Hospitals, data centres and waterworks fed by one large utility service need their whole load moved to a standby generator when the utility fails, and moved back later, with nobody in the room. They need an automatic transfer switch cabinet: three poles, free-standing, indoors. It must never join the two sources, and must stay in either position without power. One trained person must be able to transfer it by hand once both sources are isolated. Cables come up through the floor to the rear. Controls and wearing contacts are reached from the front.

We are a medium-sized switchgear maker with fabrication, machining, finishing, busbar and assembly shops. Regular suppliers cover castings, forgings, mouldings, composites, springs, plating and electronics. High-power tests are done at a hired laboratory.

| Item | Target or limit |
|---|---|
| Volume | 150 a year |
| Duty | 4000 A continuous, 480 V −15/+10 %, 60 Hz, room up to 40 °C |
| Fault withstand | 100 kA rms for 3 cycles |
| Spacing in air, main circuit | 25.4 mm between phases, to earth and across open contacts |
| Spacing over surfaces, main circuit | 50.8 mm between phases |
| Contact transfer | within 200 ms |
| Effort by hand | 300 N at most, two hands |
| Life | 1,000 transfers |
| Size as shipped | 1300 wide, 2200 deep, 2650 mm high |
| Mass | 1200 kg |
| Touch protection | IP20, doors shut, fixed to the floor |
| Cables, each phase of each circuit | twelve, 1/0 to 750 kcmil, on NEMA four-hole pads (14.3 mm holes at 44.45 mm) |
| Cost | USD 30,000 works cost; USD 60,000 special tooling |

**Design reasoning**

**What 4000 A and 100 kA ask for**

Twelve cables a phase carry 333 A each. The copper must carry 4000 A all day in a 40 °C room, so I start from 190 × 16 mm bar: 4000 / 3040 = 1.32 A/mm². Two six-cable lugs fit side by side on that width.

The fault sets the structure. With a first peak of 2.2 times the rms value, 220 kA flows out along one bar and back along another. For 0.70 m runs 208 mm apart, the force is 2×10⁻⁷ × 220,000² × 0.70 / 0.208 = 33 kN at most. Bars, contacts and linkage must all survive that.

**Where six sets of contacts can stand**

Three poles and two sources make six contact stations. Each moving set is 208 mm wide over its pins.

| Option | Result |
|---|---|
| Six stations in one row | 6 × 208 + 5 × 25.4 = 1375 mm before any frame; the limit is 1300 |
| One moving contact swinging between two fixed ones | Fewer parts, but fault current can be made to press the fingers shut on one side only |
| Two interlocked 4000 A breakers | Two bought breakers take most of the cost aim |
| **Two rows of three, one above the other** | Fits the width; all six stations share one design |

I take the last. The utility's shaft lies at 1363 mm and the generator's at 950 mm, with poles 320 mm apart. A copper load plate between the rows joins both to the load bar. All nine bars run rearward to their lugs.

**Contacts that a fault presses shut**

Each station has nine main fingers, so each carries about 444 A, and two arcing fingers that part last. A finger rocks on a pin near its tip. Its foil shunt loops below, and the loop's force on the tail presses the tip on. A finger pivoted at its tail would be blown open.

Main tips are silver tin oxide, which resists welding. Arcing tips are tungsten-copper and screwed on, so they change from the front. Above them, eight steel plates in each moulded chute split and cool the arc.

The shunts are the most heavily loaded copper in the main circuit: nine tongues of 160 mm² carry 2.8 A/mm².

**One weight for both sources**

Two operators with an interlock could fail together. Instead a single swinging weight drives both shafts through two rods, so one source opens as the other closes. Toggles 1.6° past centre hold the contacts without power.

A motor with a charged spring would work, but it needs gears and a clutch. I use a solenoid fed from the healthy source. At 408 V and hot I expect a 3.5 kN pull. On a 75 mm crank and link, 34° from dead centre, that gives 3500 × 2 × 0.075 × sin 34° = 294 N·m, of which the return spring takes about half. Momentum carries the weight over centre, the spring finishes the swing, and two bought dampers take what is left.

The return spring sits under 1.8 kN, pressed in 31 mm at rest and 57 mm with the weight jammed at dead centre. Tie rods of 210 mm would end 1 mm past their nuts, and the cap would fly off if these were undone without a draw stud fitted. The four M6 rods are therefore 270 mm long: their nuts can back off 61 mm and still grip by their full height, so the spring is slack first. High-strength adhesive fixes the rods in the yoke, so that the nuts turn and not the rods.

By hand I allow for 280 N·m at the weight. Two hands on the end of a 1.1 m tubular handle work about 1.0 m out, so it needs 280 N at most; I expect nearer 240. Its ratchet freewheels once the spring takes over.

**Holding the bars and the toggles**

Copper sits on 25 mm glass-polyester bars. Three pultruded braces and four notched rails on glass-epoxy studs tie the nine bars together at the rear. In a fault I estimate up to 17 kN in a toggle link, so bronze stays tie each shaft to two steel uprights beside the middle pole. Laminate arms separate the live links from the earthed shafts.

**Materials and processes at 150 a year**

The tooling aim allows few moulds, so most pieces are cut, folded or sawn. Repeated shapes earn a tool.

| Pieces | Material | Process, and what it asks |
|---|---|---|
| Cabinet frame | S235, 3 mm | Laser, brake, weld; open sections for bolting |
| Doors and covers | DC01, 2 mm | Turret punch, brake; one louvre tool |
| Side members, uprights | S235, S355, 5 mm | Laser, brake; holes near bends drilled later |
| Bars | Copper ETP | Bent the easy way, then drilled in a jig |
| Contact carriers, 900 a year | CuAl10 | Investment cast: eleven slots come with the casting; pin holes reamed |
| Contact tips | AgSnO₂, tungsten-copper | Pressed and sintered |
| Chute housings, 900 a year | BMC | Compression moulded with 1° draft |
| Insulating bars; braces and rails | GPO-3; pultruded GRP | Sawn and drilled; the rails notched |
| Contact shafts | C45 | Square bar, ends turned |
| Swinging weight | Ductile iron | Sand cast, drafted, bored |
| Controller cover | PC-ABS V0 | Injection moulded |

**Bought parts**

The main ones are the lugs, foil shunts, current transformers, spherical bearings, rod ends, dampers, limit switches, contactor, meter, relays on 35 mm rail, 22 mm selectors, fuses and surge arresters.

**Order of assembly**

1. Weld the frame, hang the doors, coat, and fit the skids.
2. Bolt in side members, insulating bars, beam and uprights.
3. Fit copper, braces, transformers, rails and lugs.
4. Build the contact sets on the bench. Take the lower row first: screw its sets on from the front, then fit its shaft and chutes. Do the same for the upper row.
5. Fit the operator and rods. Set the toggles, and shim each pole for wipe.
6. Wire the doors, transfer by hand, test, and close the skin.

**Check against the brief**

| Target | Verdict |
|---|---|
| Never both sources; held without power | Met by geometry while both rods are whole: at mid-swing both rows stand about 10° open, and at rest the shut row's toggles are past centre. A broken rod could leave its row shut as the other closes, so an interlock between the shafts must be added |
| 4000 A in a 40 °C room | To be tested. Plain bar carries 1.32 A/mm², but the load plate reaches 1.77 across its countersunk holes. I estimate 1.5 kW lost through louvres, with no fan |
| 480 V −15/+10 % | To be tested at both ends |
| 100 kA, 3 cycles | To be tested; the sums are static, and the tips may melt |
| 25.4 mm in air | Met between phases, at 112. Not shown for the 26 from carrier pins to earthed steel, where two bolts' play of 0.5 each can use up the 0.6 to spare, nor for the 26.6 across open contacts, from carrier ribs to arcing strips, where a third of a turn on a rod can use up the 1.2 to spare. Shorter pins and a wider opening are needed |
| 50.8 mm over surfaces | Met: 58 over the arms of two poles, 29 on each from link to steel shaft; 100 along the insulating bars between neighbouring poles, not counting the steel upright between them |
| 200 ms | To be tested; estimated at 100 to 140 |
| 300 N by hand | To be tested: 280 N at most by calculation, and friction is still to be measured |
| 1,000 transfers | To be tested |
| 1300 × 2200 × 2650 mm | Met: 1177 over screw heads, 2000 over skids, 2390 over lifting eyes |
| 1200 kg | Estimated at 900, perhaps nearer 1,000; to be weighed |
| IP20 | Met by geometry: louvres open 5 mm, and the open floor is closed by the building |
| Cables | Met: two six-cable lugs on NEMA pads for each phase of each circuit |
| Cost | Not costed: works cost and special tooling must both be priced before release. One station design, few moulds and the solenoid serve it |

**Weak spots**

- At the full fault peak the main tips can still melt at their contact spots. The tip material keeps such welds brittle. This stays open: stiffer contact springs or more fingers must keep the spots solid.
- The return spring alone shuts the contacts only up to a friction of about 0.15. The pins and core must stay greased, or the weight stalls and the controller reports a jam. A stall can leave the load dead, so low-friction bushes must widen that margin; a much stronger spring would take the effort by hand past 300 N.
- The arc in the coil's cutoff switch must be out within about 5 ms, or the weight hesitates at dead centre. A 60 Hz current zero can be 8.3 ms away, so the blow-out must act sooner or the cutoff be set earlier. This is timed on the first machine.
- Changing a load transformer means taking off two rails and that bar's lugs.
- The controller's firmware still has to run on its own hardware.

design.py (build123d, millimetres) builds the pieces and their assembly, and ends with product, the parts list, where each made piece names the folder of its shop programs. Its other words: bodies: what moves as one, the first standing still; joins: how the copies of a body hold; joints: a tree, each at 0 in the pose drawn; stops: copies that meet at the end of a range; loops: pins that close a linkage; followers: pushed along until they touch; springs: their two ends; cables: drawn only; order: each copy with the way it comes from, and how far; show: about six seconds of the product at work; yearly: how many are made in a year; spec: the ratings, loads, sizes and flows of such a product; drives: what moves each axis; tools: tool points with their payload. Part 1 of 6:

FILE: design.py
"""Automatic transfer switch, 4000 A, 480 V, three poles, in a free-standing indoor cabinet."""
import math
from collections import defaultdict
from contextlib import contextmanager

from build123d import *


# Heights are above the cabinet's underside, y runs back from its front face.
# ---- Cabinet
WIDTH, DEPTH, HEIGHT = 1168, 1829, 2286
FRAME_T, SKIN_T, COLLAR_H = 3, 2, 1.6  # cut edges are brushed to R 0.3 before the coat, but drawn square
FRAME_X = WIDTH / 2 - SKIN_T
POST_FACE, POST_STEP, POST_W, POST_D = 36, 25, 62, 102
OPENING_X = FRAME_X - POST_W
ROW_X, ROW_PITCH, ROW_COUNT, ROW_PILOT = 531, 38, 60, 5
SILL_H, SILL_D = 102, 38
RAIL_X, RAIL_H, RAIL_TOP, RAIL_FOOT = 562, 76, 38, 67
ANCHOR_X, ANCHOR_Y = 510, (-715, 715)  # about the middle of the depth
LIFT_BLOCK, EYE_THREAD, EYE_SHANK = (90, 120, 20), 16, 27  # four DIN 580 eyes, 500 kg each on slings at 45 degrees
ROOF_RAIL_X, ROOF_RAIL_Y, ROOF_SILL_X, ROOF_SILL_Y = 540, (-300, 300), (-400, 400), 22
INNER_POST_D, INNER_BOLT_X = 76, 539
MOUNT_Y, BRACE_Y = 600, 1060
TRANSOM_Z, TRANSOM_H = 1682, 48
SIDE_H, SIDE_SCREW_Y, SIDE_SCREW_Z = HEIGHT / 3, 50, (-240, 240)
SKID_X, SKID_W, SKID_H, SKID_L, SKID_R = 525, 89, 38, 2000, 3
COVER_X, COVER_Z0, COVER_Z1, COVER_SCREW_Z = 543, 1710, 2281, (1846, 2150)
REAR_PITCH, REAR_SCREW_Z = 20 * ROW_PITCH, 6.5 * ROW_PITCH  # rear covers
SLEEVE_D, SLEEVE_SPIGOT, SLEEVE_BORE = 14, 9, 7  # round the cover screws
LOUVRE_L, LOUVRE_W, LOUVRE_H, LOUVRE_PITCH = 95, 19, 7, 26
COVER_LOUVRES, COVER_LOUVRE_Z = ((142, 3), (272, 6), (402, 6)), 2108
PANEL_Z0, PANEL_Z1, PANEL_SCREW_X, PANEL_SCREW_Z, STIFFENER_X = RAIL_H, 368, 545, (116, 215, 314), -118
# ---- Doors: u runs from the hinge pin along the door, v inward from its outer face
HINGE_X, HINGE_OUT, HINGE_GAP, HINGE_L, HINGE_Z = 543.5, 5, 2.5, 60, (100, 570, 1575)
DOOR_U, DOOR_Z0, DOOR_Z1, LIP_U, HINGE_FLANGE = 542, 4, 1706, 571, 14
LIP_V, DOOR_FLANGE = POST_STEP - SKIN_T, POST_STEP - 3  # the top and bottom flanges stay clear of the posts
LEFT_OPEN, RIGHT_OPEN, DOOR_SWING = 98.5, 117, 194
DOOR_LOUVRE_U, DOOR_LOUVRE_Z = (138, 268, 398), 50
DOOR_SCREW_U, DOOR_SCREW_Z, DOOR_SCREW_OUT = 527, (128, 1528), 18
LATCH_X, LATCH_Z, LATCH_OUT = 15, (37, 1692), 8.5  # two screws in the left door's lip hold it to sill and transom
RETAINER_D, RETAINER_H, RETAINER_SEAT, RETAINER_FLOOR, LATCH_FLOAT = 17, 15.6, 11, 1.5, 1.5  # each floats so far in its retainer to find its nut
SILL_PILOT, SILL_PILOT_X = 4, 21
CLINCH_D, CLINCH_H, CAPTIVE_L, CAPTIVE_NECK, CAPTIVE_THREAD = 8.7, 4, 35, 4.5, 15  # M6 clinch nuts; captive screws to DIN 7964
CAGE_NUT, CAGE_FLOAT, CAGE_HOLE, FUNNEL_D = (14, 24, 8), 3, 13, 11  # their points find nuts that float so far each way behind the left door's lip
LOCK_HOLE = (483, 850)
LEFT_STUD_U, BOARD_STUD_Z, SPARE_STUD_Z = (172, 362), (970, 1248), (282, 564, 623, 908)
BOARD_AT, BOARD_T = (267, 1109), 10
SURGE_AT, SURGE_EARS = (262, 1175), [(u, z) for u in (-88, 88) for z in (-42, 42)]
LEFT_TIES = [(45, 1286), (184, 1286), (351, 1286), (426, 1208)]
RIGHT_TIES = [(391, 1678), (445, 1610), (435, 1374), (432, 1121), (428, 893), (288, 1457), (150, 1455), (40, 720), (48, 895)]
METER_AT, METER_STUDS = (262, 1565), [(u, z) for u in (-126, 126) for z in (-78, 78)]
FASCIA_AT, FASCIA_STUDS = (268, 1347), [(u, z) for u in (-131, 131) for z in (-81, 81)]
SELECTORS, LAMPS, FASCIA_TIE = [(95, -8), (95, -52)], [(u, 20) for u in (13, 43, 73, 103)], (-118, 25)
CONTROLLER_AT, CONTROLLER_STUDS = (222, 1085), [(u, z) for u in (-136, 136) for z in (-120, 120)]
BASE_STUDS, COVER_STUDS, NUT_WAY = CONTROLLER_STUDS[::3], CONTROLLER_STUDS[1:3], 14  # two nuts hold and earth the base, and two the cover
CONTROLLER_FOOT, COVER_WALL = (294, 266, 8), 3
COVER_HOLE = 6.6  # wide, since the moulding and the studs differ by up to 0.8 over the diagonal
PCB_AT, PCB_W, PCB_H, PCB_T, PCB_LIFT, RIBBON_SLOT = (-6, -14), 200, 196, 1.6, 14, (18, 8, 2)
PCB_POSTS = [(u, z) for u in (-98, -6, 86) for z in (-104, -18, 76)]
HEADERS = {  # on the controller's board: first pin, pitch, the row's angle, pins, height
    "normal": ((-82, -104), 10.16, 0, 3, 19), "emergency": ((10, -104), 10.16, 0, 3, 19), "outputs": ((-100, -6), 3.81, 90, 8, 7), "inputs": ((-100, 44), 3.81, 90, 6, 7),
    "fascia": ((-73, 77), 3.81, 0, 12, 7), "engine": ((67.5, 76), 7.5, 180, 3, 14), "keypad": ((0, 12), 2.54, 90, 2, 8.5)}
BOARD_FUSES, BOARD_FUSE_L = [(38, 12), (62, 12)], 37.5  # the holders' first pins, from each source's header
SHORT_RAIL_AT, SHORT_RAIL_L, RELAY_RAIL_AT, RELAY_RAIL_L = (360, 868), 92, (253, 715), 318
SERIAL_SHELL, COMMS_PORTS, METER_PORT = (17, 8, 2), [(0, 32), (0, 10)], (44, 69)  # nine-way D plugs
RELAY_U = (131, 173, 215, 297, 339)
SUBPANEL_AT, SUBPANEL_STUDS = (254, 429), [(u, z) for u in (-100, 100) for z in (-140, 140)]
STRIP_AT, FUSES_AT, SUPPLY_AT, CONTACTOR_AT, TIMER_AT, OPTION_PLUG_AT = (-79, 12), (56, 108), (62, 4), (62, -94), (-22, -116), (-72, -126)
STRIP_WAYS, WAY_PITCH, WAY_X = 18, 11, 13
STRIP_EARS, FUSE_EARS, SUPPLY_EARS = [(0, -108), (0, 108)], [(0, -30), (0, 30)], [(-34, 0), (34, 0)]
CONTACTOR_EARS, TIMER_EARS = [(-30, -38), (30, 38)], [(0, 36)]
BOND_U, BOND_Z, LEFT_BOND_Z, BOND_POST_Z, HANDLE_STUD_Z = 75, 300, 1250, 363, 150  # the last from a post's middle
HARNESS_D, HARNESS_CLAMP_Z, CLAMP_REACH = 26, (230, 950), 26
CONDUIT_D, CONDUIT_CLAMP_Z, RISER_D, RISER_CLAMP_Z = 18, 1200, 9, 1090
GLAND_AT, GLAND_THREAD, BUSHING_AT, BUSHING_D = (-470, 1054.5), (20, 6), (495, 1200), 25  # the wiring passes through the side members
TROUGH_W, TROUGH_H, TROUGH_Y, TROUGH_Z = 40, 30, (660, 1076), 1170  # and lies in earthed troughs beside the bus
TERMINAL_T, TERMINAL_L, LOCK_WASHER_T = 1, 30, 0.7  # crimped ring terminals; toothed washers bite through the paint
EARTH_SCREW, SHAFT_EARTH_X, UPRIGHT_EARTH = 5, 145, (490, -60)  # a strap from each shaft to the right upright
# ---- Switch frame
POLE_PITCH, NORMAL_Z, EMERGENCY_Z = 320, 1363, 950
POLES, STATIONS = (-POLE_PITCH, 0, POLE_PITCH), (NORMAL_Z, EMERGENCY_Z)  # all six stations alike
MEMBER_X, MEMBER_T, MEMBER_Z0, MEMBER_Z1, MEMBER_BOLT_Z = 450, 5, 376, 1696, (420, 1080, 1660)
BAR_X, BAR_T, BAR_BOLT_X = 498, 25, 478
BAR_LOW, BAR_HIGH, MIDDLE_Z, MIDDLE_H = -62, 94, 1124, 118
FIXED_Z, PIVOT_Z, COMB_BOLT_Z = 76, -45, -31  # from a station's shaft
BLOCK_BOLTS, COMB_BOLTS = (-57, -19, 19, 57), (-80, 80)  # from a pole's middle; they only hold the copper to the laminate, at 20 N m
BLOCK_SCREWS, BLOCK_SCREW_Z, COMB_SCREWS = (-70, -14, 14, 70), -27, (-52, -24, 24, 52)  # from the front, these clamp the contacts to the copper, at 40 N m
BRACKET_BOLT_Z, BRACKET_T = (-40, 40), 6
UPRIGHT_X0, UPRIGHT_X1, UPRIGHT_T, UPRIGHT_Y, UPRIGHT_BOLT_X = 147, 177, 5, 475, 157
STAY_T, STAY_L, STAY_W, STAY_EYE, STAY_BOLTS = 6, 146, 64, 27.5, [(130, -23), (130, 23)]  # from the shaft; 17 kN in a fault
FITTED_D, FITTED_L, STAY_ANCHORS = 10, 10, (-45, 0, 45)  # two fitted bolts take that to the upright, and three M8 to the station bar
BEAM_Z0, BEAM_Z1, BEAM_T, BEAM_END_Z, BEAM_MID_Z = PANEL_Z1 + 2, 698, 10, (440, 640), (419, 525, 617)
FIELD_AT, FIELD_SCREWS = (488, 1578), [(-30, 90), (30, -90)]
PLUG_PLATE_Z, PLUG_PLATE_Y, PLUG_PLATE_SCREWS, PLUG_SEATS = 1350, 560, (-120, 0), [(-34, 100), (-34, 40)]
SHORTING_AT, SHORTING_WAYS, SHORTING_EARS = (-34, -60), 6, [(0, -42), (0, 42)]  # behind the harness
# ---- Bus behind the insulating bars
BUS_W, BUS_T, BUS_R, BUS_END_Y, COMB_LAP = 190, 16, 24, 1300, 14
LOAD_ROWS, MIDDLE_ROWS, PLATE_BOLTS = (1213, 1251), (1099, 1137), (-68, 0, 68)
SOURCE_RISE, LOAD_TOP = 72, 1303
BUS_LEVELS = (NORMAL_Z + FIXED_Z + SOURCE_RISE - BUS_T, LOAD_TOP - BUS_T, EMERGENCY_Z + COMB_BOLT_Z - SOURCE_RISE)  # undersides
NEMA, NEMA_HOLE, LUG_X, PAD_Y = 44.45, 14.3, (-48, 48), BUS_END_Y - 40
NEMA_4 = [(a * NEMA / 2, b * NEMA / 2) for a in (-1, 1) for b in (-1, 1)]
NUT_PLATE_W, LOAD_NUT_PLATE_W, NUT_PLATE_T, LUG_WASHER = 75, 60, 12, (29, 3)
BRACE_X, BRACE_LEG, BRACE_T, BRACE_BOLT_Y, BRACE_BOLT_DROP = RAIL_X, 76, 9.5, 1006, 45
BRACE_HOLE, WIDE_WASHER = 18, (30, 3)  # a brace floats 4 each way on its posts, and each bar as much on its brace, until their bolts are tightened
# At 220 kA peak a pole's source and load bars repel with 30 kN, and neighbouring poles with 18 kN. Four notched rails on four glass-epoxy studs
# take 19 and 11 of these; nuts set each rail to its bars. The pair on the load bars is slotted, and draws off rearward to free the transformers.
TIE_X, TIE_Y, TIE_A, TIE_NOTCH = 505, 1137, 50, (BUS_W + 6, 7)
TIE_STUD_X, TIE_STUD_D, TIE_STUD_L, TIE_HOLE, TIE_EDGE, TIE_NUT_H = [POLE_PITCH * (k - 1.5) for k in range(4)], 16, 840, 17, 17, 32
ARRESTER_D, ARRESTER_L, ARRESTER_STUD, ARRESTER_DROP = 56, 80, (10, 16), 125  # one under each source's brace, earthed by its stud
TAP_X, TAP_STUD, TAP_TAB, TAP_LEAD_X = 50, (8, 12), (22, 40), 120  # a fuse holder is screwed into each bar; its lead drops through the brace into a duct
DUCT_A, DUCT_X, DUCT_WALL, DUCT_PITCH, DUCT_SCREW_X = 25, 515, 1.5, 40, 300
DUCT_Y, DUCT_DROP = BRACE_Y - BRACE_T - DUCT_A / 2, BRACE_T + DUCT_A / 2
GROUND_Z, GROUND_T, GROUND_PADS = 200, 6, (-400, -240, -80, 80, 240, 400)
BOND_BAR_W, BOND_BAR_T, BOND_BAR_R, BOND_BAR_Z = 40, 8, 12, 400  # from the switch frame to the ground bus
CT_W, CT_H, CT_T, CT_HOLE = 290, 180, 44, (128, 73)
SPACER_D, SPACER_BORE = 16, 9
SENSOR_Y, SENSOR_Z, SENSOR_X, SENSOR_BOLTS = 225, 862, (200, 295), [(500, 740), (500, 800)]
# ---- Contact station: (y, z) from the carrier's pivot, shut
SHAFT_Y, PIVOT_Y = 375, 548
MAIN_SLOTS, ARCING_SLOTS, MAIN_ROW, FINGER_T, ARCING_T = (-76, 0, 76), (-38, 38), 3, 8, 10
FINGER_PLAY = 0.35  # a side: the thickest plate still rocks in the narrowest cast slot
FINGER_PITCH = 11  # each finger has its own slot in the carrier; no braze bridges the 3 to its neighbour
ROW_W = (MAIN_ROW - 1) * FINGER_PITCH + FINGER_T
PIN_D, PIN_PLAY, PIN_END, CLIP_D, CLIP_GROOVE = 12, 0.06, 4, 9, (0.2, 1.15)
FULCRUM = (-6, 84)  # blow-on: a fault's force on tail and shunt, below this pin, outweighs that on the tip
DRIVE_PIN, STOP_HOLE = (-42, 62), 20
MAIN_ROCK, ARCING_ROCK = 4.5, 8  # degrees about the fulcrum, from shut to the stop: wipes of 3 and 6
TIP_L, TIP_T, MAIN_TIP, ARCING_TIP = 24, 3, (8, FIXED_Z - PIVOT_Z), (0, 124)
TIP_CROWN = 100  # the moving tips bear at their middles
HORN_T, HORN_Z, HORN_SCREW_Z, HORN_GRIP = 8, (-15, 43), 26, 14  # an arcing tip is screwed on, and runs up into the chute as a horn
HEEL = (-42, -12)  # an arcing finger's tail reaches so far down its tongue that its own loop presses it shut
BLOCK_T, BLOCK_Z, BLOCK_SEAT, STRIP_T, STRIP_SCREW_Z = 22, (-42, 18), (25, 12), 6, -22
SHUNT_T, SHUNT_R, SHUNT_LOOP, SHUNT_GRIP, TAIL_Y, TAIL_Z = 20, 12, (3, -28), 10, (-34, -6), 30  # a tongue of copper foils loops under the pivot to each finger
SPRING_Z, FINGER_SEAT, CARRIER_SEAT = MAIN_TIP[1], -15, -47
SPRING_D, MAIN_SPRING, ARCING_SPRING = 9.5, (1.7, 11, 39), (1.8, 13, 42)  # wire, coils, free length: 114 N on a main tip and 167 on an arcing tip
COMB_FRONT, COMB_R, COMB_FLOOR, COMB_Z, COMB_SCREW_L, NARROW_WASHER = -21.5, 10, -8.5, (-14, 26), 80, (17, 2)
SHIM_T = 2.5  # chosen for each pole from 0.5 to 5, in steps of 0.5; each step thicker adds 0.5 of wipe
FOOT_Y = MOUNT_Y - BUS_T - SHUNT_T - PIVOT_Y
COMB_BACK = FOOT_Y - SHIM_T
CARRIER_X, CARRIER_T, CARRIER_WEB, CARRIER_Z = 100, 4, (-58, -44), (82, 131)
CARRIER_LUG, RIB_BOSS, FIN_TOP = (16.5, 21), 13, 108
SHAFT_A, SHAFT_END, JOURNAL_D, NECK_D, BUSH_D, BUSH_FLANGE = 32, 464, 20, 28, 25, 2.8
SWIVEL_D, SWIVEL_BALL, SWIVEL_W, SHOULDER_X = 35, 29, (12, 16), 442.5  # spherical plain bearings GE 20, ISO 12240-1; the journals float 2.5 in them
SWIVEL_SEAT = SWIVEL_D - 0.03
SQUARE_BORE = SHAFT_A + 0.1  # in cranks and arms; the bar is drawn to h11, and only blackened
SHAFT_R, NECK_X, NECK_W = 3, UPRIGHT_X1 + STAY_T / 2, 7
ARM_R, ARM_X, ARM_T, ARM_SLIT, LINK_L = 58, 26, 22, 2, 74.14
SHUT_ANGLE, SHAFT_TURN = 9, 42  # the arm's rise when shut, 1.6 degrees past the toggle's centre
CRANK_R, CRANK_LEAD, NORMAL_BALL_X, EMERGENCY_BALL_X = 42, 17, -173, -146
CRANK_T, CRANK_HUB, CLEVIS_D = 3, 27, 10
CRANK_ARCH, ARCH_W, ARCH_TURN = 29, 22, 45
WELD_NUT_A, WELD_NUT_H = 10, 5  # DIN 928 M6
FLAG_X, FLAG_W, FLAG_T, FLAG_SCREWS, FLAG_VANE = 434, 14, 3, (-7, 7), [(-36, -SHAFT_A / 2), (-42, 6)]
MASK_Y, MASK_Z, MASK_SCREWS = -50, (2, 35), [(44, 27), (64, 27)]  # hides the flag while its contacts are open
CHUTE_W, CHUTE_D, CHUTE_H, CHUTE_WALL, CHUTE_DRAFT, CHUTE_EAR, CHUTE_NOTCH = 162, 135, 76, 13, 1, (88, -10), (0, 22, 24)
SPLITTER_Y, VENT_Y = [-76 + 6 * k for k in range(8)], [-106 + 10 * k for k in range(8)]  # the plates stand over the open gap and the arcing finger
SHIELD_SCREWS, SHIELD_SCREW_Z, BAFFLE_SCREWS = (-72, -9, 9, 72), 36, [(0, -6.5), (0, -128.5)]
HOOD_X, HOOD_T, HOOD_GAP = 112, 3, 22
# ---- Operator: s along the solenoid from the weight's pivot, t across it, z toward the doors
OPERATOR_AT, SLANT, THROW = (-228, 380, 730), 35.5, 68
PLATE_Z, PLATE_T, DOWEL_GRIP, SPINDLE_D = 77, 8, 0.02, 25
DRIVE_A, DRIVE_L, DRIVE_TAP, DRIVE_WASHER = 17, 21, (6, 16), (24, 2)  # the hexagon on the weight's shaft; a bolt and washer keep the handle's ratchet on it
HANDLE_L, HANDLE_D, HANDLE_WALL = 1100, 25, 3  # two hands transfer the switch with 240 N
RATCHET_D, RATCHET_T, RATCHET_SHANK, RATCHET_PIN = 48, 20, (45, 125), 65  # past dead centre it freewheels, and the weight runs on alone
LINK_R = 75  # crank radius and link length
CORE_PIN_S = 2 * LINK_R * math.cos(math.radians(THROW / 2))  # 25.6 short of dead centre
BALL_D, BALL_W, BALL_Z, ROD_SETBACK = 20, 20, 50, 30
NORMAL_PIN, EMERGENCY_PIN, WEIGHT_MASS, CAM_SCREW = (50, 149 + SLANT), (48, 76 + SLANT), (83, 96 + SLANT), (32, THROW / 2)  # radius, angle
YOKE_S, YOKE_T, YOKE_W, YOKE_SCREW_T, YOKE_TAP = (150, 289), 16, 150, (-50, 50), 24
YOKE_SCREWS = [(s + YOKE_T / 2, t) for s in YOKE_S for t in YOKE_SCREW_T]
YOKE_END = YOKE_S[1] + YOKE_T
CORE_D, TUBE_D, CORE_S0, CORE_S1, STUB_S, SEAT_S, CAP_S = 60, 64, 110, 222, 249, 302, 486
BOBBIN_L, FORMER_D, COIL_D, CHEEK_T = YOKE_S[1] - YOKE_S[0] - YOKE_T, 70, 140, 4
COIL_TURNS, COIL_WIRE, PULSE_AMPS, PULSE_SECONDS = 1700, 1.25, 44, 0.07  # 7.9 ohms on rectified 480 V; at rest it pulls 3.5 kN when hot and on 408 V
MEAN_TORQUE = 82  # N m on the weight: the 98 J of one pulse, spread over the whole throw
RETURN_D, RETURN_WIRE, RETURN_COILS, RETURN_FREE = 40, 7.5, 16, 215  # 1.8 to 3.3 kN: by itself it shuts the contacts, with 155 N m against their 80
SPRING_TUBE, CAP_SEAT, CORE_FORK, ROD_SLOT, ROD_THREAD, ROD_RELIEF = (45, 42), 45.2, (10.4, 30), (2, 4), 16, (7.7, 3)
SEAT_T, DRAW_THREAD = 5, (6, 20)  # a draw stud through the cap into the push rod holds the spring while the tie rods' nuts go on or come off
STUB_FLANGE, TUBE_RECESS, WELL_S = 5, 2, SEAT_S - SEAT_T - 1  # the spring's seat sinks into a well in the stub, half way through the yoke
SPRING_TUBE_S = YOKE_END + STUB_FLANGE - TUBE_RECESS
WEIGHT_DRAFT, WEIGHT_BACK, WEIGHT_WEB, WEIGHT_FACE, WEIGHT_PADS, CAM_Z = 1.5, -25, 6, 35, BALL_Z - BALL_W / 2, (57, 68)
TIE_BOLTS = [(a, b) for a in (-27, 27) for b in (-27, 27)]
PILLARS, SWITCH_PILLARS = [(s, t) for s in (190, 265) for t in (-50, 50)], [(135, 270 + SLANT), (180, 270 + SLANT)]
PILLAR_L = MOUNT_Y - OPERATOR_AT[1] - PLATE_Z - PLATE_T
RED_SCREWS, COIL_PLUG_AT = [(s, t) for s in (176, 234) for t in (24, 64)], (-35, -25)
RECTIFIER_AT, VARISTOR_AT = (205, 94), (244, 94)
BACK_PLATE_EARTH, SWITCH_PLATE_EARTH = (112, -110), (0, -196)
CRANK_PIN_D, DAMPER_D, DAMPER_ROD, DAMPER_L, DAMPER_STROKE, DAMPER_Z = 20, 32, 12, 64, 12, -53
DAMPER_NOSE, DAMPER_BLOCK, DAMPER_SECTION, DAMPER_SCREW = 12, (16, 46), (70, 45), 26  # from the crank pin at rest, along its path and across it
DAMPER_LEAN = math.degrees(math.asin(DAMPER_STROKE / 2 / LINK_R))  # it lies along the chord of the pin's path, which is never more than 4.6 degrees off it
# A plunger pressed in 1.2 cuts the coil, at 86% of the core's stroke; pressed in 4.5, at 65 degrees, it signals that the contacts are fully wiped.
CAM_R, CAM_MIDDLE, CAM_DWELLS = 57.5, 270 + THROW / 2, [(0, 0, 14), (2.5, 22, 55), (4.5, 61.5, 74)]  # lift, and degrees to either side of the middle
CAM_LIFT = CAM_DWELLS[-1][0]
STACK_X, STACK_TOP, STACK_Z, STACK_SCREWS, PLUNGER_R, PLUNGER_Z = 31, -68, 45, [(0, -30), (0, -124)], 4, 17.5
SWITCH_PLATE_T, CUTOFF_SETTING = 4, 2  # the plate slides so far up and down to time the cutoff

CUT = Mode.SUBTRACT


# ---------------------------------------------------------------- sketch and feature helpers
def polar(radius, angle):
    return radius * math.cos(math.radians(angle)), radius * math.sin(math.radians(angle))


def both(*values):
    return [side * v for v in values for side in (-1, 1)]


def shifted(points, by):
    return [(a + by[0], b + by[1]) for a, b in points]


def swung(point, angle, about=(0, 0)):
    """A point of a sketch, turned anticlockwise."""
    return tuple((Vector(*point) - Vector(*about)).rotate(Axis.Z, angle) + Vector(*about))[:2]


def facing_up(edges):
    face = Face(Wire(edges))
    return face if face.normal_at().Z > 0 else -face


def outline(*corners):
    """A polygon; a corner (a, b, r) is rounded."""
    spots, bends = [Vector(*c[:2]) for c in corners], []
    for k, (corner, here) in enumerate(zip(corners, spots)):
        r = corner[2] if len(corner) > 2 else 0
        back, ahead = (spots[k - 1] - here).normalized(), (spots[(k + 1) % len(spots)] - here).normalized()
        half = math.radians(back.get_angle(ahead)) / 2
        reach = r / math.tan(half)
        bends.append((here + back * reach, here + (back + ahead).normalized() * (r / math.sin(half) - r), here + ahead * reach) if r else (here,))
    edges = []
    for last, bend in zip(bends[-1:] + bends, bends):
        if (bend[0] - last[-1]).length > 1e-6:
            edges.append(Edge.make_line(last[-1], bend[0]))
        if len(bend) == 3:
            edges.append(Edge.make_three_point_arc(*bend))
    return facing_up(edges)


def rect(a0, a1, b0, b1, r=0):
    return outline((a0, b0, r), (a1, b0, r), (a1, b1, r), (a0, b1, r))


def centred(w, h, r=0, at=(0, 0)):
    return rect(at[0] - w / 2, at[0] + w / 2, at[1] - h / 2, at[1] + h / 2, r)


def circles(d, centres=((0, 0),)):
    return [Face(Wire.make_circle(d / 2, Plane((a, b, 0)))) for a, b in centres]


def hexagon(flats):
    return outline(*[polar(flats / math.sqrt(3), 60 * k) for k in range(6)])


def lobes(*discs):
    """The outline of a band laid round discs (a, b, r), listed anticlockwise."""
    leaves = []
    for (a, b, r), (a2, b2, r2) in zip(discs, discs[1:] + discs[:1]):
        leaves.append(math.degrees(math.atan2(b2 - b, a2 - a) - math.acos((r - r2) / math.hypot(a2 - a, b2 - b))))
    rim = lambda disc, angle: Vector(*disc[:2]) + Vector(*polar(disc[2], angle))
    edges = []
    for k, disc in enumerate(discs):
        start, wrap = leaves[k - 1], (leaves[k] - leaves[k - 1]) % 360
        edges.append(Edge.make_three_point_arc(*(rim(disc, start + wrap * f) for f in (0, 0.5, 1))))
        edges.append(Edge.make_line(rim(disc, leaves[k]), rim(discs[(k + 1) % len(discs)], leaves[k])))
    return facing_up(edges)


def folded(t, *path, r=None):
    """The section of a folded sheet, which lies to the left of the path; the inside radius is r, or t."""
    r, spots = r or t, [Vector(*p) for p in path]
    lefts = [Vector(0, 0, 1).cross(b - a).normalized() for a, b in zip(spots, spots[1:])]
    near, far = [], []
    for here, before, after in zip(spots, lefts[:1] + lefts, lefts + lefts[-1:]):
        there, turn = here + (before + after) * (t / (1 + before.dot(after))), before.cross(after).Z
        radii = (0, 0) if abs(turn) < 1e-6 else (r + t, r) if turn > 0 else (r, r + t)
        near.append((here.X, here.Y, radii[0]))
        far.append((there.X, there.Y, radii[1]))
    return outline(*near, *far[::-1])


def pad(axis, start, end, *faces, mode=Mode.ADD):
    """Extrudes a sketch along an axis; its coordinates are (y, z) for X, (x, z) for Y and (x, y) for Z."""
    plane, way = {"X": (Plane.YZ.offset(start), (1, 0, 0)), "Y": (Plane.XZ.offset(-start), (0, 1, 0)), "Z": (Plane.XY.offset(start), (0, 0, 1))}[axis]
    extrude([plane.location * f for f in faces], amount=end - start, dir=way, mode=mode)


def pocket(axis, start, end, *faces):
    pad(axis, start, end, *faces, mode=CUT)


def holes(axis, start, end, d, centres=((0, 0),)):
    pocket(axis, start, end, *circles(d, centres))


def drafted(z0, low, z1, high, mode=Mode.ADD):
    loft([Pos(Z=z0) * low, Pos(Z=z1) * high], ruled=True, mode=mode)


def turned(*profile, mode=Mode.ADD):
    """Revolves corners (radius, z) about z."""
    revolve(Plane.XZ.location * outline(*profile), Axis.Z, mode=mode)


def inside_corners(shape):
    """The sharp edges of a casting that take a fillet."""
    sides = defaultdict(list)
    for face in shape.faces():
        for edge in face.edges():
            sides[edge].append(face.normal_at(edge @ 0.5))
    return [edge for edge, (a, *b) in sides.items() if b and a.dot(b[0]) < 0.99 and shape.solid().is_inside(edge @ 0.5 + (a - b[0]) * 0.2)]


def countersinks(screw, places):
    """Seats for ISO 10642 heads, 2.24 d across, at places whose z points out of the work."""
    cone = Solid.make_cone(screw / 2, 1.12 * screw, 0.62 * screw, Plane.XY.offset(-0.62 * screw))
    add([place * cone for place in places], mode=CUT)


def louvres(y, centres):
    """Louvres in a sheet whose outer face lies at y and looks toward -y; they open downward."""
    l, w, h = LOUVRE_L / 2, LOUVRE_W / 2, LOUVRE_H
    a, b, c, d, e, f = (-l, 0, -w), (l, 0, -w), (l, 0, w), (-l, 0, w), (h - l, -h, -w), (l - h, -h, -w)
    hood = Solid(Shell([Face(Wire.make_polygon(side)) for side in ((a, d, c, b), (a, b, f, e), (e, f, c, d), (b, c, f), (a, e, d))])).fix()
    add([Pos(x, y, z) * hood for x, z in centres])
    add([Pos(x, y + SKIN_T, z) * hood for x, z in centres], mode=CUT)


def pan(x0, x1, z0, z1, y=0, across=None, deep=POST_STEP):
    """A skin pan with its face at y and four flanges toward +y, relieved at the corners."""
    back, relief = y + deep, 2 * SKIN_T
    pad("Z", z0 + relief, z1 - relief, folded(SKIN_T, *(across or [(x0, back), (x0, y), (x1, y), (x1, back)])))
    pad("X", x0 + relief, x1 - relief, folded(SKIN_T, (back, z1), (y, z1), (y, z0), (back, z0)))


def tapped_collars(axis, face, back, centres):
    """M4 threads in collars that are drawn out of a sheet's back."""
    span = sorted((face, back + math.copysign(COLLAR_H, back - face)))
    pad(axis, *span, *circles(4 + SKIN_T, centres))
    holes(axis, *span, 4, centres)


def tube(outer, inner, length):
    with BuildPart() as part:
        turned((inner / 2, 0), (outer / 2, 0), (outer / 2, length), (inner / 2, length))
    return part.part


RIGHT, LEFT, BACK, FRONT, UP, DOWN = (1, 0, 0), (-1, 0, 0), (0, 1, 0), (0, -1, 0), (0, 0, 1), (0, 0, -1)
TURNS = {RIGHT: Rot(Y=90), LEFT: Rot(Y=-90), BACK: Rot(X=-90), FRONT: Rot(X=90), UP: Rot(), DOWN: Rot(X=180)}


def aim(x, y, z, way=UP):
    """A place whose z points that way: the side of a screw's head or of a nut."""
    return Pos(x, y, z) * TURNS[way]


# ---------------------------------------------------------------- frames and linkage
CABINET = Pos(Z=SKID_H)
LEFT_DOOR = CABINET * Pos(-HINGE_X, -HINGE_OUT) * Rot(Z=-LEFT_OPEN)
RIGHT_DOOR = CABINET * Pos(HINGE_X, -HINGE_OUT) * Rot(Z=RIGHT_OPEN)
PLUMB = CABINET * aim(*OPERATOR_AT, FRONT)
OPERATOR = PLUMB * Rot(Z=-SLANT)


def on_door(at, v=SKIN_T, left=False):
    """A place on a door: y up, z inward."""
    u, z = at
    return (LEFT_DOOR if left else RIGHT_DOOR) * Plane((u if left else -u, HINGE_OUT + v, z), x_dir=LEFT, z_dir=BACK).location


def voltage_tap(pole, level):
    return CABINET * Pos(pole + TAP_X, BRACE_BOLT_Y, level + BUS_T)


POST_BOND = CABINET * aim(FRAME_X - POST_W / 2, POST_D + LOCK_WASHER_T, BOND_POST_Z, BACK) * Rot(Z=180)
DOOR_BOND = on_door((BOND_U, BOND_Z), SKIN_T + LOCK_WASHER_T) * Rot(Z=90)
LEFT_POST_BOND = CABINET * aim(POST_W / 2 - FRAME_X, POST_D + LOCK_WASHER_T, HEIGHT / 2 + HANDLE_STUD_Z, BACK)
LEFT_DOOR_BOND = on_door((BOND_U, LEFT_BOND_Z), SKIN_T + LOCK_WASHER_T, left=True)
MEMBER_BOND = CABINET * aim(-BAR_BOLT_X, MOUNT_Y - MEMBER_T, BEAM_END_Z[0], FRONT)
PANEL_BOND = CABINET * aim(STIFFENER_X, MOUNT_Y - SKIN_T - LOCK_WASHER_T, PANEL_SCREW_Z[1], FRONT) * Rot(Z=135)
PLUG_PLATE = CABINET * Pos(RAIL_X - MEMBER_T, PLUG_PLATE_Y, PLUG_PLATE_Z)
BACK_PLATE_BOND = OPERATOR * Pos(*BACK_PLATE_EARTH, -PLATE_Z) * Rot(Z=180 + SLANT)
SWITCH_PLATE_BOND = PLUMB * Pos(*SWITCH_PLATE_EARTH, STACK_Z) * Rot(Z=-90)
UPRIGHT_BONDS = {z: CABINET * aim(UPRIGHT_X1 - UPRIGHT_T, UPRIGHT_EARTH[0], z + UPRIGHT_EARTH[1], LEFT) * Rot(Z=-90) for z in STATIONS}
CONDUIT_CLAMP = CABINET * aim(-ROW_X, POST_D, CONDUIT_CLAMP_Z, BACK) * Rot(Z=180)
RISER_CLAMP = CABINET * aim(INNER_BOLT_X, BRACE_Y, RISER_CLAMP_Z, FRONT)
ARRESTER_Z = [level - ARRESTER_DROP for level in BUS_LEVELS[::2]]
TROUGH_X = RAIL_X - RAIL_TOP - TROUGH_W / 2
SHORTING_BLOCK = PLUG_PLATE * aim(SHORTING_AT[0], 0, SHORTING_AT[1], FRONT)
FIELD_PLATE = CABINET * aim(FIELD_AT[0], MOUNT_Y - MEMBER_T, FIELD_AT[1], FRONT)
HANDLE_STUDS = [CABINET * aim(FRAME_X - POST_W / 2, POST_D, HEIGHT / 2 + z, BACK) for z in both(HANDLE_STUD_Z)]


def on_solenoid(s):
    return OPERATOR * aim(s, 0, 0, RIGHT)


def toggle(arm_angle):
    """For an angle of the shaft's arms: the carrier's opening and the link's slope."""
    elbow = Vector(*polar(ARM_R, arm_angle)) - Vector(PIVOT_Y - SHAFT_Y, PIVOT_Z)
    lever, span = math.hypot(*DRIVE_PIN), elbow.length
    bearing = math.degrees(math.atan2(elbow.Y, elbow.X) - math.acos((lever**2 + span**2 - LINK_L**2) / (2 * lever * span)))
    link = Vector(*polar(lever, bearing)) - elbow
    return bearing - math.degrees(math.atan2(DRIVE_PIN[1], DRIVE_PIN[0])), math.degrees(math.atan2(link.Y, link.X))


# Normal is shut and emergency is open.
ARM_ANGLE = {NORMAL_Z: SHUT_ANGLE, EMERGENCY_Z: SHUT_ANGLE - SHAFT_TURN}
SOURCE = {NORMAL_Z: "normal", EMERGENCY_Z: "emergency"}
SHAFT = {z: CABINET * Pos(0, SHAFT_Y, z) * Rot(X=ARM_ANGLE[z]) for z in STATIONS}
SHAFT_BONDS = {z: SHAFT[z] * aim(SHAFT_EARTH_X, 0, -SHAFT_A / 2, DOWN) * Rot(Z=-90) for z in STATIONS}
CRANK_EYE, CRANK_W = polar(CRANK_R, 180 + CRANK_LEAD), EMERGENCY_BALL_X - NORMAL_BALL_X
SHAFT_CORNER = math.sqrt(2) * (SHAFT_A / 2 - SHAFT_R) + SHAFT_R
BALL_X = {NORMAL_Z: NORMAL_BALL_X, EMERGENCY_Z: EMERGENCY_BALL_X}
UPPER_BALL = {z: SHAFT[z] * aim(BALL_X[z], *CRANK_EYE, LEFT) for z in STATIONS}
LOWER_BALL = {z: OPERATOR * Pos(*polar(*pin), BALL_Z) for z, pin in zip(STATIONS, (NORMAL_PIN, EMERGENCY_PIN))}
ROD_SPAN = {z: (UPPER_BALL[z].position - LOWER_BALL[z].position).length for z in STATIONS}
ROD_L = {z: round(ROD_SPAN[z]) - 2 * ROD_SETBACK for z in STATIONS}


def spring_length(rock):
    """A contact spring's fitted length once its finger has rocked so far."""
    seat, edge = FINGER_SEAT - FULCRUM[0], SPRING_Z - SPRING_D / 2 - FULCRUM[1]
    return round(FULCRUM[0] + (seat + edge * math.sin(math.radians(rock))) / math.cos(math.radians(rock)) - CARRIER_SEAT, 1)


def on_damper(side, along=0):
    """In the operator: a place on the axis of the damper that meets the crank pin at normal (1) or emergency (-1); z points away from the pin, y toward the doors."""
    pin = Rot(Z=side * THROW / 2) * Pos(LINK_R, 0) * Rot(Z=-side * DAMPER_LEAN)
    return pin * Plane((0, side * along, DAMPER_Z), x_dir=(-side, 0, 0), z_dir=(0, side, 0)).location


DAMPER_SCREWS = [tuple((on_damper(side, sum(DAMPER_BLOCK) / 2) * Pos(x, 0)).position)[:2] for side in (1, -1) for x in both(DAMPER_SCREW)]
FINGER_SWING = 2 * math.degrees(math.asin((STOP_HOLE - PIN_D + PIN_PLAY) / 2 / math.dist(DRIVE_PIN, FULCRUM)))


# ---------------------------------------------------------------- cabinet
def make_corner_post():
    row, cover_screws = ROW_X - FRAME_X, {REAR_SCREW_Z, REAR_PITCH - REAR_SCREW_Z, REAR_PITCH + REAR_SCREW_Z, *(z - HEIGHT / 2 for z in COVER_SCREW_Z)}
    with BuildPart() as part:
        pad("Z", -HEIGHT / 2, HEIGHT / 2, folded(FRAME_T, (-POST_W, POST_STEP), (-POST_FACE, POST_STEP), (-POST_FACE, 0), (0, 0), (0, POST_D), (-POST_W, POST_D)))
        holes("Y", POST_STEP, POST_STEP + FRAME_T, ROW_PILOT, [(row, (k - (ROW_COUNT - 1) / 2) * ROW_PITCH) for k in range(ROW_COUNT)])
        holes("Y", POST_STEP, POST_STEP + FRAME_T, 6, [(row, z) for z in both(*cover_screws)])
        holes("Y", POST_D - FRAME_T, POST_D, 6, [(row, z - HEIGHT / 2) for z in (*HARNESS_CLAMP_Z, HEIGHT - CONDUIT_CLAMP_Z)])
        holes("X", -FRAME_T, 0, 6, [(SIDE_SCREW_Y, k * SIDE_H + z) for k in (-1, 0, 1) for z in SIDE_SCREW_Z])
        holes("Y", POST_D - FRAME_T, POST_D, 6, [(-POST_W / 2, z) for z in both(HANDLE_STUD_Z, HEIGHT / 2 - BOND_POST_Z)])  # studs for the handle and the earth straps
    return part.part


def make_sill():
    with BuildPart() as part:
        pad("X", -OPENING_X, OPENING_X, folded(FRAME_T, (SILL_D, SILL_H), (0, SILL_H), (0, 0), (SILL_D, 0)))
        holes("Y", 0, FRAME_T, CLINCH_D, [(LATCH_X, LATCH_Z[0])])
        holes("Y", 0, FRAME_T, SILL_PILOT, [(LATCH_X + x, LATCH_Z[0]) for x in both(SILL_PILOT_X)])
        holes("Z", 0, FRAME_T, 6, [(x, ROOF_SILL_Y) for x in ROOF_SILL_X])
    return part.part


def make_transom():
    with BuildPart() as part:
        pad("X", -OPENING_X, OPENING_X, folded(FRAME_T, (25, TRANSOM_H), (0, TRANSOM_H), (0, 0)))
        holes("Y", 0, FRAME_T, CLINCH_D, [(LATCH_X, LATCH_Z[1] - TRANSOM_Z)])
    return part.part


def make_side_rail():
    with BuildPart() as part:
        pad("Y", POST_D - DEPTH / 2, DEPTH / 2 - POST_D, folded(FRAME_T, (-RAIL_FOOT, 0), (0, 0), (0, RAIL_H), (-RAIL_TOP, RAIL_H)))
        holes("Z", 0, FRAME_T, EYE_THREAD + 2, [(ANCHOR_X - RAIL_X, y) for y in ANCHOR_Y])
        holes("Z", 0, FRAME_T, 6, [(ROOF_RAIL_X - RAIL_X, y) for y in ROOF_RAIL_Y])
    return part.part


def make_lifting_block():
    (w, length, t), post = LIFT_BLOCK, DEPTH / 2 - POST_D - ANCHOR_Y[1]
    with BuildPart() as part:
        pad("Z", -t, 0, rect(-w / 2, w / 2, post - length, post))
        holes("Z", -t, 0, EYE_THREAD)
    return part.part


def inner_post():
    pad("Z", RAIL_H, HEIGHT - RAIL_H, folded(FRAME_T, (-RAIL_TOP, -INNER_POST_D / 2), (0, -INNER_POST_D / 2), (0, INNER_POST_D / 2), (-RAIL_TOP, INNER_POST_D / 2)))


def make_switch_post():
    with BuildPart() as part:
        inner_post()
        holes("Y", -INNER_POST_D, INNER_POST_D, 11, [(INNER_BOLT_X - RAIL_X, z) for z in MEMBER_BOLT_Z])
        holes("Y", -INNER_POST_D, INNER_POST_D, 6, [(PANEL_SCREW_X - RAIL_X, z) for z in PANEL_SCREW_Z])
    return part.part


def make_brace_post():
    with BuildPart() as part:
        inner_post()
        holes("Y", -INNER_POST_D, INNER_POST_D, 11, [(INNER_BOLT_X - RAIL_X, z) for z in (GROUND_Z, *ARRESTER_Z, *(level - BRACE_BOLT_DROP for level in BUS_LEVELS))])
        holes("Y", -INNER_POST_D, INNER_POST_D, 6, [(INNER_BOLT_X - RAIL_X, RISER_CLAMP_Z)])
    return part.part


def make_wire_trough():
    half = TROUGH_W / 2
    with BuildPart() as part:
        pad("Y", *TROUGH_Y, folded(FRAME_T, (-half, TROUGH_H), (-half, 0), (half, 0), (half, TROUGH_H)))
    return part.part


def make_floor_channel():
    with BuildPart() as part:
        pad("X", -554, 554, folded(FRAME_T, (0, 0), (32, 0), (32, 66), (0, 66)))
    return part.part


def make_side_panel():
    half, flange = SIDE_H / 2 - 1, DEPTH / 2 - POST_D - 6
    with BuildPart() as part:
        pad("Y", -flange, flange, folded(SKIN_T, (-18, -half), (0, -half), (0, half), (-18, half)))
        pad("X", -SKIN_T, 0, rect(flange, DEPTH / 2, -half, half), rect(-DEPTH / 2, -flange, -half, half))
        pocket("X", -SKIN_T, 0, *[centred(3, 12, 1.5, (y, z)) for y in both(flange + 1.5) for z in both(half)])
        holes("X", -SKIN_T, 0, 7, [(y, z) for y in both(DEPTH / 2 - SIDE_SCREW_Y) for z in SIDE_SCREW_Z])
    return part.part


ROOF_SCREWS = [(x, y) for x in both(ROOF_RAIL_X) for y in ROOF_RAIL_Y] + [(x, y) for x in ROOF_SILL_X for y in both(DEPTH / 2 - POST_STEP - ROOF_SILL_Y)]
ANCHORS = [(x, y) for x in both(ANCHOR_X) for y in ANCHOR_Y]


def make_roof():
    with BuildPart() as part:
        pad("Z", 0, SKIN_T, centred(WIDTH, DEPTH, 3))
        holes("Z", 0, SKIN_T, 7, ROOF_SCREWS)
        holes("Z", 0, SKIN_T, EYE_THREAD + 2, ANCHORS)  # lifting eyes
    return part.part


UPPER_LOUVRES = [(x, COVER_LOUVRE_Z - COVER_Z0 + k * LOUVRE_PITCH) for column, count in COVER_LOUVRES for x in both(column) for k in range(count)]
REAR_LOUVRES = [(x, 190 + k * LOUVRE_PITCH) for column, _ in COVER_LOUVRES[1:] for x in both(column) for k in range(3)]


def make_upper_cover():
    with BuildPart() as part:
        pan(-COVER_X, COVER_X, 0, COVER_Z1 - COVER_Z0)
        louvres(0, UPPER_LOUVRES)
        holes("Y", 0, SKIN_T, SLEEVE_SPIGOT, [(x, z - COVER_Z0) for x in both(ROW_X) for z in COVER_SCREW_Z])
    return part.part


def make_rear_cover():
    with BuildPart() as part:
        pan(-COVER_X, COVER_X, 1.5 - REAR_PITCH / 2, REAR_PITCH / 2 - 1.5)
        louvres(0, REAR_LOUVRES)
        holes("Y", 0, SKIN_T, SLEEVE_SPIGOT, [(x, z) for x in both(ROW_X) for z in both(REAR_SCREW_Z)])
    return part.part

def make_cover_sleeve():
    bore, spigot, body = SLEEVE_BORE / 2, SLEEVE_SPIGOT / 2, SLEEVE_D / 2
    with BuildPart() as part:
        turned((bore, 0), (spigot - 0.2, 0), (spigot, 0.2), (spigot, SKIN_T), (body, SKIN_T), (body, POST_STEP), (bore, POST_STEP))
    return part.part


DOOR_LOUVRES = [(u, DOOR_LOUVRE_Z + k * LOUVRE_PITCH) for u in DOOR_LOUVRE_U for k in range(6)]
LEFT_STUDS = [(u, z) for u in LEFT_STUD_U for z in BOARD_STUD_Z + SPARE_STUD_Z]
RAIL_STUDS = [(at[0] + u, at[1]) for at, length in ((SHORT_RAIL_AT, SHORT_RAIL_L), (RELAY_RAIL_AT, RELAY_RAIL_L)) for u in both(length / 2 - 10)]
SHORT_STUDS = shifted(METER_STUDS, METER_AT) + shifted(FASCIA_STUDS, FASCIA_AT) + shifted(CONTROLLER_STUDS, CONTROLLER_AT) + RAIL_STUDS
LONG_STUDS = shifted(SUBPANEL_STUDS, SUBPANEL_AT)
LIP_NUTS = [(2 * HINGE_X - DOOR_SCREW_U, z) for z in DOOR_SCREW_Z]
LATCHES = [(HINGE_X + LATCH_X, z) for z in LATCH_Z]


def make_left_door():
    face, lip = HINGE_OUT, HINGE_OUT + LIP_V
    with BuildPart() as part:
        pan(HINGE_GAP, DOOR_U, DOOR_Z0, DOOR_Z1, face, [(HINGE_GAP, face + HINGE_FLANGE), (HINGE_GAP, face), (DOOR_U, face), (DOOR_U, lip), (LIP_U, lip)], DOOR_FLANGE)
        louvres(face, DOOR_LOUVRES)
        holes("Y", face, face + SKIN_T, 6, LEFT_STUDS + [(515, 1536), (BOND_U, LEFT_BOND_Z)])
        holes("Y", lip, lip + SKIN_T, CAGE_HOLE, LIP_NUTS)
        holes("Y", lip, lip + SKIN_T, RETAINER_SEAT, LATCHES)
    return part.part


def make_right_door():
    face, lip = HINGE_OUT, HINGE_OUT + LIP_V
    from_hinge = lambda spots: [(-u, z) for u, z in spots]
    with BuildPart() as part:
        pan(-DOOR_U, -HINGE_GAP, DOOR_Z0, DOOR_Z1, face, [(-DOOR_U, lip), (-DOOR_U, face), (-HINGE_GAP, face), (-HINGE_GAP, face + HINGE_FLANGE)], DOOR_FLANGE)
        louvres(face, from_hinge(DOOR_LOUVRES))
        holes("Y", face, face + SKIN_T, 5, from_hinge(SHORT_STUDS + LONG_STUDS))
        holes("Y", face, face + SKIN_T, CLINCH_D, [(-DOOR_SCREW_U, z) for z in DOOR_SCREW_Z])
        holes("Y", face, face + SKIN_T, 6, from_hinge([(BOND_U, BOND_Z)]))
        holes("Y", face, face + SKIN_T, 19, from_hinge([LOCK_HOLE]))
        pocket("Y", face, face + SKIN_T, centred(240, 144, 4, *from_hinge([FASCIA_AT])), centred(114, 154, 4, *from_hinge([CONTROLLER_AT])))  # windows
    return part.part


def make_cross_panel():
    tall = PANEL_Z1 - PANEL_Z0
    with BuildPart() as part:
        pad("X", -OPENING_X, OPENING_X, folded(SKIN_T, (32, tall), (0, tall), (0, 0), (32, 0)))
        pad("Y", 0, SKIN_T, rect(OPENING_X, RAIL_X, 0, tall), rect(-RAIL_X, -OPENING_X, 0, tall))
        pocket("Y", 0, SKIN_T, *[centred(3, 12, 1.5, (x, z)) for x in both(OPENING_X + 1.5) for z in (0, tall)])
        holes("Y", 0, SKIN_T, 7, [(x, z - PANEL_Z0) for x in (STIFFENER_X, *both(PANEL_SCREW_X)) for z in PANEL_SCREW_Z])
    return part.part


def make_panel_stiffener():  # behind the three screws in the cross panel
    with BuildPart() as part:
        pad("Z", 10, PANEL_Z1 - PANEL_Z0 - 10, folded(FRAME_T, (-12, 0), (18, 0), (18, 28)))
        holes("Y", 0, FRAME_T, 6, [(0, z - PANEL_Z0) for z in PANEL_SCREW_Z])
    return part.part


def make_skid():
    with BuildPart() as part:
        pad("Y", -SKID_L / 2, SKID_L / 2, rect(-SKID_W / 2, SKID_W / 2, 0, SKID_H, SKID_R))
        holes("Z", 0, SKID_H, 8.5, [(ANCHOR_X - SKID_X, y) for y in ANCHOR_Y])
    return part.part


def make_hinge_frame_leaf():
    end = HINGE_L / 2
    with BuildPart() as part:
        pad("Z", -end, end, rect(0.5, HINGE_GAP, 0, 26))
        pad("Z", -end, end, *circles(9))
        pocket("Z", -end / 2, end / 2, centred(10, 9.4))
        pad("Z", -end, end, *circles(4.9))
        pad("X", -1.5, 0.5, *circles(5.5, [(23, z) for z in both(ROW_PITCH / 2)]))
        fillet(part.edges().filter_by(GeomType.CIRCLE).filter_by(Plane.YZ).group_by(Axis.X)[0], 1.5)
    return part.part


def make_hinge_door_leaf():
    end = HINGE_L / 2
    with BuildPart() as part:
        pad("Z", -end, end, rect(-HINGE_GAP, -0.5, HINGE_OUT, HINGE_OUT + HINGE_FLANGE))
        for section in (rect(-HINGE_GAP, -0.5, 0, 5), *circles(9)):
            pad("Z", 0.1 - end / 2, end / 2 - 0.1, section)
        holes("Z", -end, end, 5)
    return part.part


# ---------------------------------------------------------------- switch frame
BAR_END_Z = [z + FIXED_Z for z in STATIONS] + [MIDDLE_Z]
UPRIGHT_BOLT_Z = [MIDDLE_Z] + [z + dz for z in STATIONS for dz in STAY_ANCHORS]


def side_member(hand):
    x = lambda across: across - MEMBER_X
    with BuildPart() as part:
        pad("Z", MEMBER_Z0, MEMBER_Z1, folded(MEMBER_T, (x(RAIL_X), -42), (x(RAIL_X), 0), (0, 0)))
        holes("Y", -MEMBER_T, 0, 11, [(x(INNER_BOLT_X), z) for z in MEMBER_BOLT_Z])
        holes("Y", -MEMBER_T, 0, 11, [(x(BAR_BOLT_X), z) for z in (*BAR_END_Z, *BEAM_END_Z, *(z + dz for z in STATIONS for dz in BRACKET_BOLT_Z))])
        if hand == LEFT:
            holes("Y", -MEMBER_T, 0, GLAND_THREAD[0], [(x(-GLAND_AT[0]), GLAND_AT[1])])
            mirror(about=Plane.YZ, mode=Mode.REPLACE)
        else:
            holes("Y", -MEMBER_T, 0, BUSHING_D, [(x(BUSHING_AT[0]), BUSHING_AT[1])])
            holes("Y", -MEMBER_T, 0, 6, shifted(FIELD_SCREWS, (x(FIELD_AT[0]), FIELD_AT[1])))
            holes("X", x(RAIL_X) - MEMBER_T, x(RAIL_X), 6, [(-24, PLUG_PLATE_Z + z) for z in PLUG_PLATE_SCREWS])
    return part.part


def make_left_side_member():
    return side_member(LEFT)


def make_right_side_member():
    return side_member(RIGHT)


def upright(hand):
    with BuildPart() as part:
        pad("Z", MEMBER_Z0, MEMBER_Z1, folded(UPRIGHT_T, (0, UPRIGHT_Y - MOUNT_Y), (0, 0), (UPRIGHT_X0 - UPRIGHT_X1, 0), r=7.5))
        holes("Y", -UPRIGHT_T, 0, 9, [(UPRIGHT_BOLT_X - UPRIGHT_X1, z) for z in {*UPRIGHT_BOLT_Z, *BAR_END_Z, *BEAM_MID_Z, MEMBER_Z1 - 27}])
        holes("X", -UPRIGHT_T, 0, FITTED_D, [hole for z in STATIONS for hole in shifted(STAY_BOLTS, (SHAFT_Y - MOUNT_Y, z))])
        if hand == LEFT:
            mirror(about=Plane.YZ, mode=Mode.REPLACE)
        else:
            holes("X", -UPRIGHT_T, 0, 9, shifted(SENSOR_BOLTS, (-MOUNT_Y, 0)))
            holes("X", -UPRIGHT_T, 0, EARTH_SCREW, shifted([(-MOUNT_Y, z) for z in STATIONS], UPRIGHT_EARTH))
    return part.part


def make_left_upright():
    return upright(LEFT)


def make_right_upright():
    return upright(RIGHT)


def make_station_bar():
    with BuildPart() as part:
        pad("Y", 0, BAR_T, rect(-BAR_X, BAR_X, BAR_LOW, BAR_HIGH))
        for row, z in ((BLOCK_BOLTS, FIXED_Z), (COMB_BOLTS + COMB_SCREWS, COMB_BOLT_Z)):  # the combs' screws end free in theirs
            holes("Y", 0, BAR_T, 11, [(pole + x, z) for pole in POLES for x in row])
        holes("Y", 0, BAR_T, 11, [(x, z) for x in both(BAR_BOLT_X) for z in (FIXED_Z, *BRACKET_BOLT_Z)])
        holes("Y", 0, BAR_T, 9, [(x, z) for x in both(UPRIGHT_BOLT_X) for z in STAY_ANCHORS])
    return part.part


def make_middle_bar():
    with BuildPart() as part:
        pad("Y", 0, BAR_T, centred(2 * BAR_X, MIDDLE_H))
        holes("Y", 0, BAR_T, 13.5, [(pole + x, z - MIDDLE_Z) for pole in POLES for x in PLATE_BOLTS for z in MIDDLE_ROWS])
        holes("Y", 0, BAR_T, 11, [(x, 0) for x in both(BAR_BOLT_X)])
        holes("Y", 0, BAR_T, 9, [(x, 0) for x in both(UPRIGHT_BOLT_X)])
    return part.part


def make_operator_beam():
    feet = [(CABINET.inverse() * OPERATOR * Pos(s, t)).position for s, t in PILLARS]
    with BuildPart() as part:
        pad("X", -BAR_X, BAR_X, folded(BEAM_T, (65, BEAM_Z1), (0, BEAM_Z1), (0, BEAM_Z0), (65, BEAM_Z0), r=16))  # flanges
        holes("Y", 0, BEAM_T, 11, [(x, z) for x in both(BAR_BOLT_X) for z in BEAM_END_Z] + [(p.X, p.Z) for p in feet])
        holes("Y", 0, BEAM_T, 9, [(x, z) for x in both(UPRIGHT_BOLT_X) for z in BEAM_MID_Z])
    return part.part


def make_shaft_bracket():
    foot = MOUNT_Y - MEMBER_T - SHAFT_Y
    with BuildPart() as part:
        pad("Z", -58, 58, folded(BRACKET_T, (46, foot), (0, foot), (0, foot - 30), r=8))
        pad("X", 0, BRACKET_T, outline((foot - 30, -58), (foot - 30, 58), (-27, 24, 24), (-27, -24, 24)))
        holes("X", 0, BRACKET_T, SWIVEL_SEAT)
        holes("X", 0, BRACKET_T, 4, MASK_SCREWS)
        holes("Y", foot - BRACKET_T, foot, 11, [(BAR_BOLT_X - MEMBER_X, z) for z in BRACKET_BOLT_Z])
    return part.part
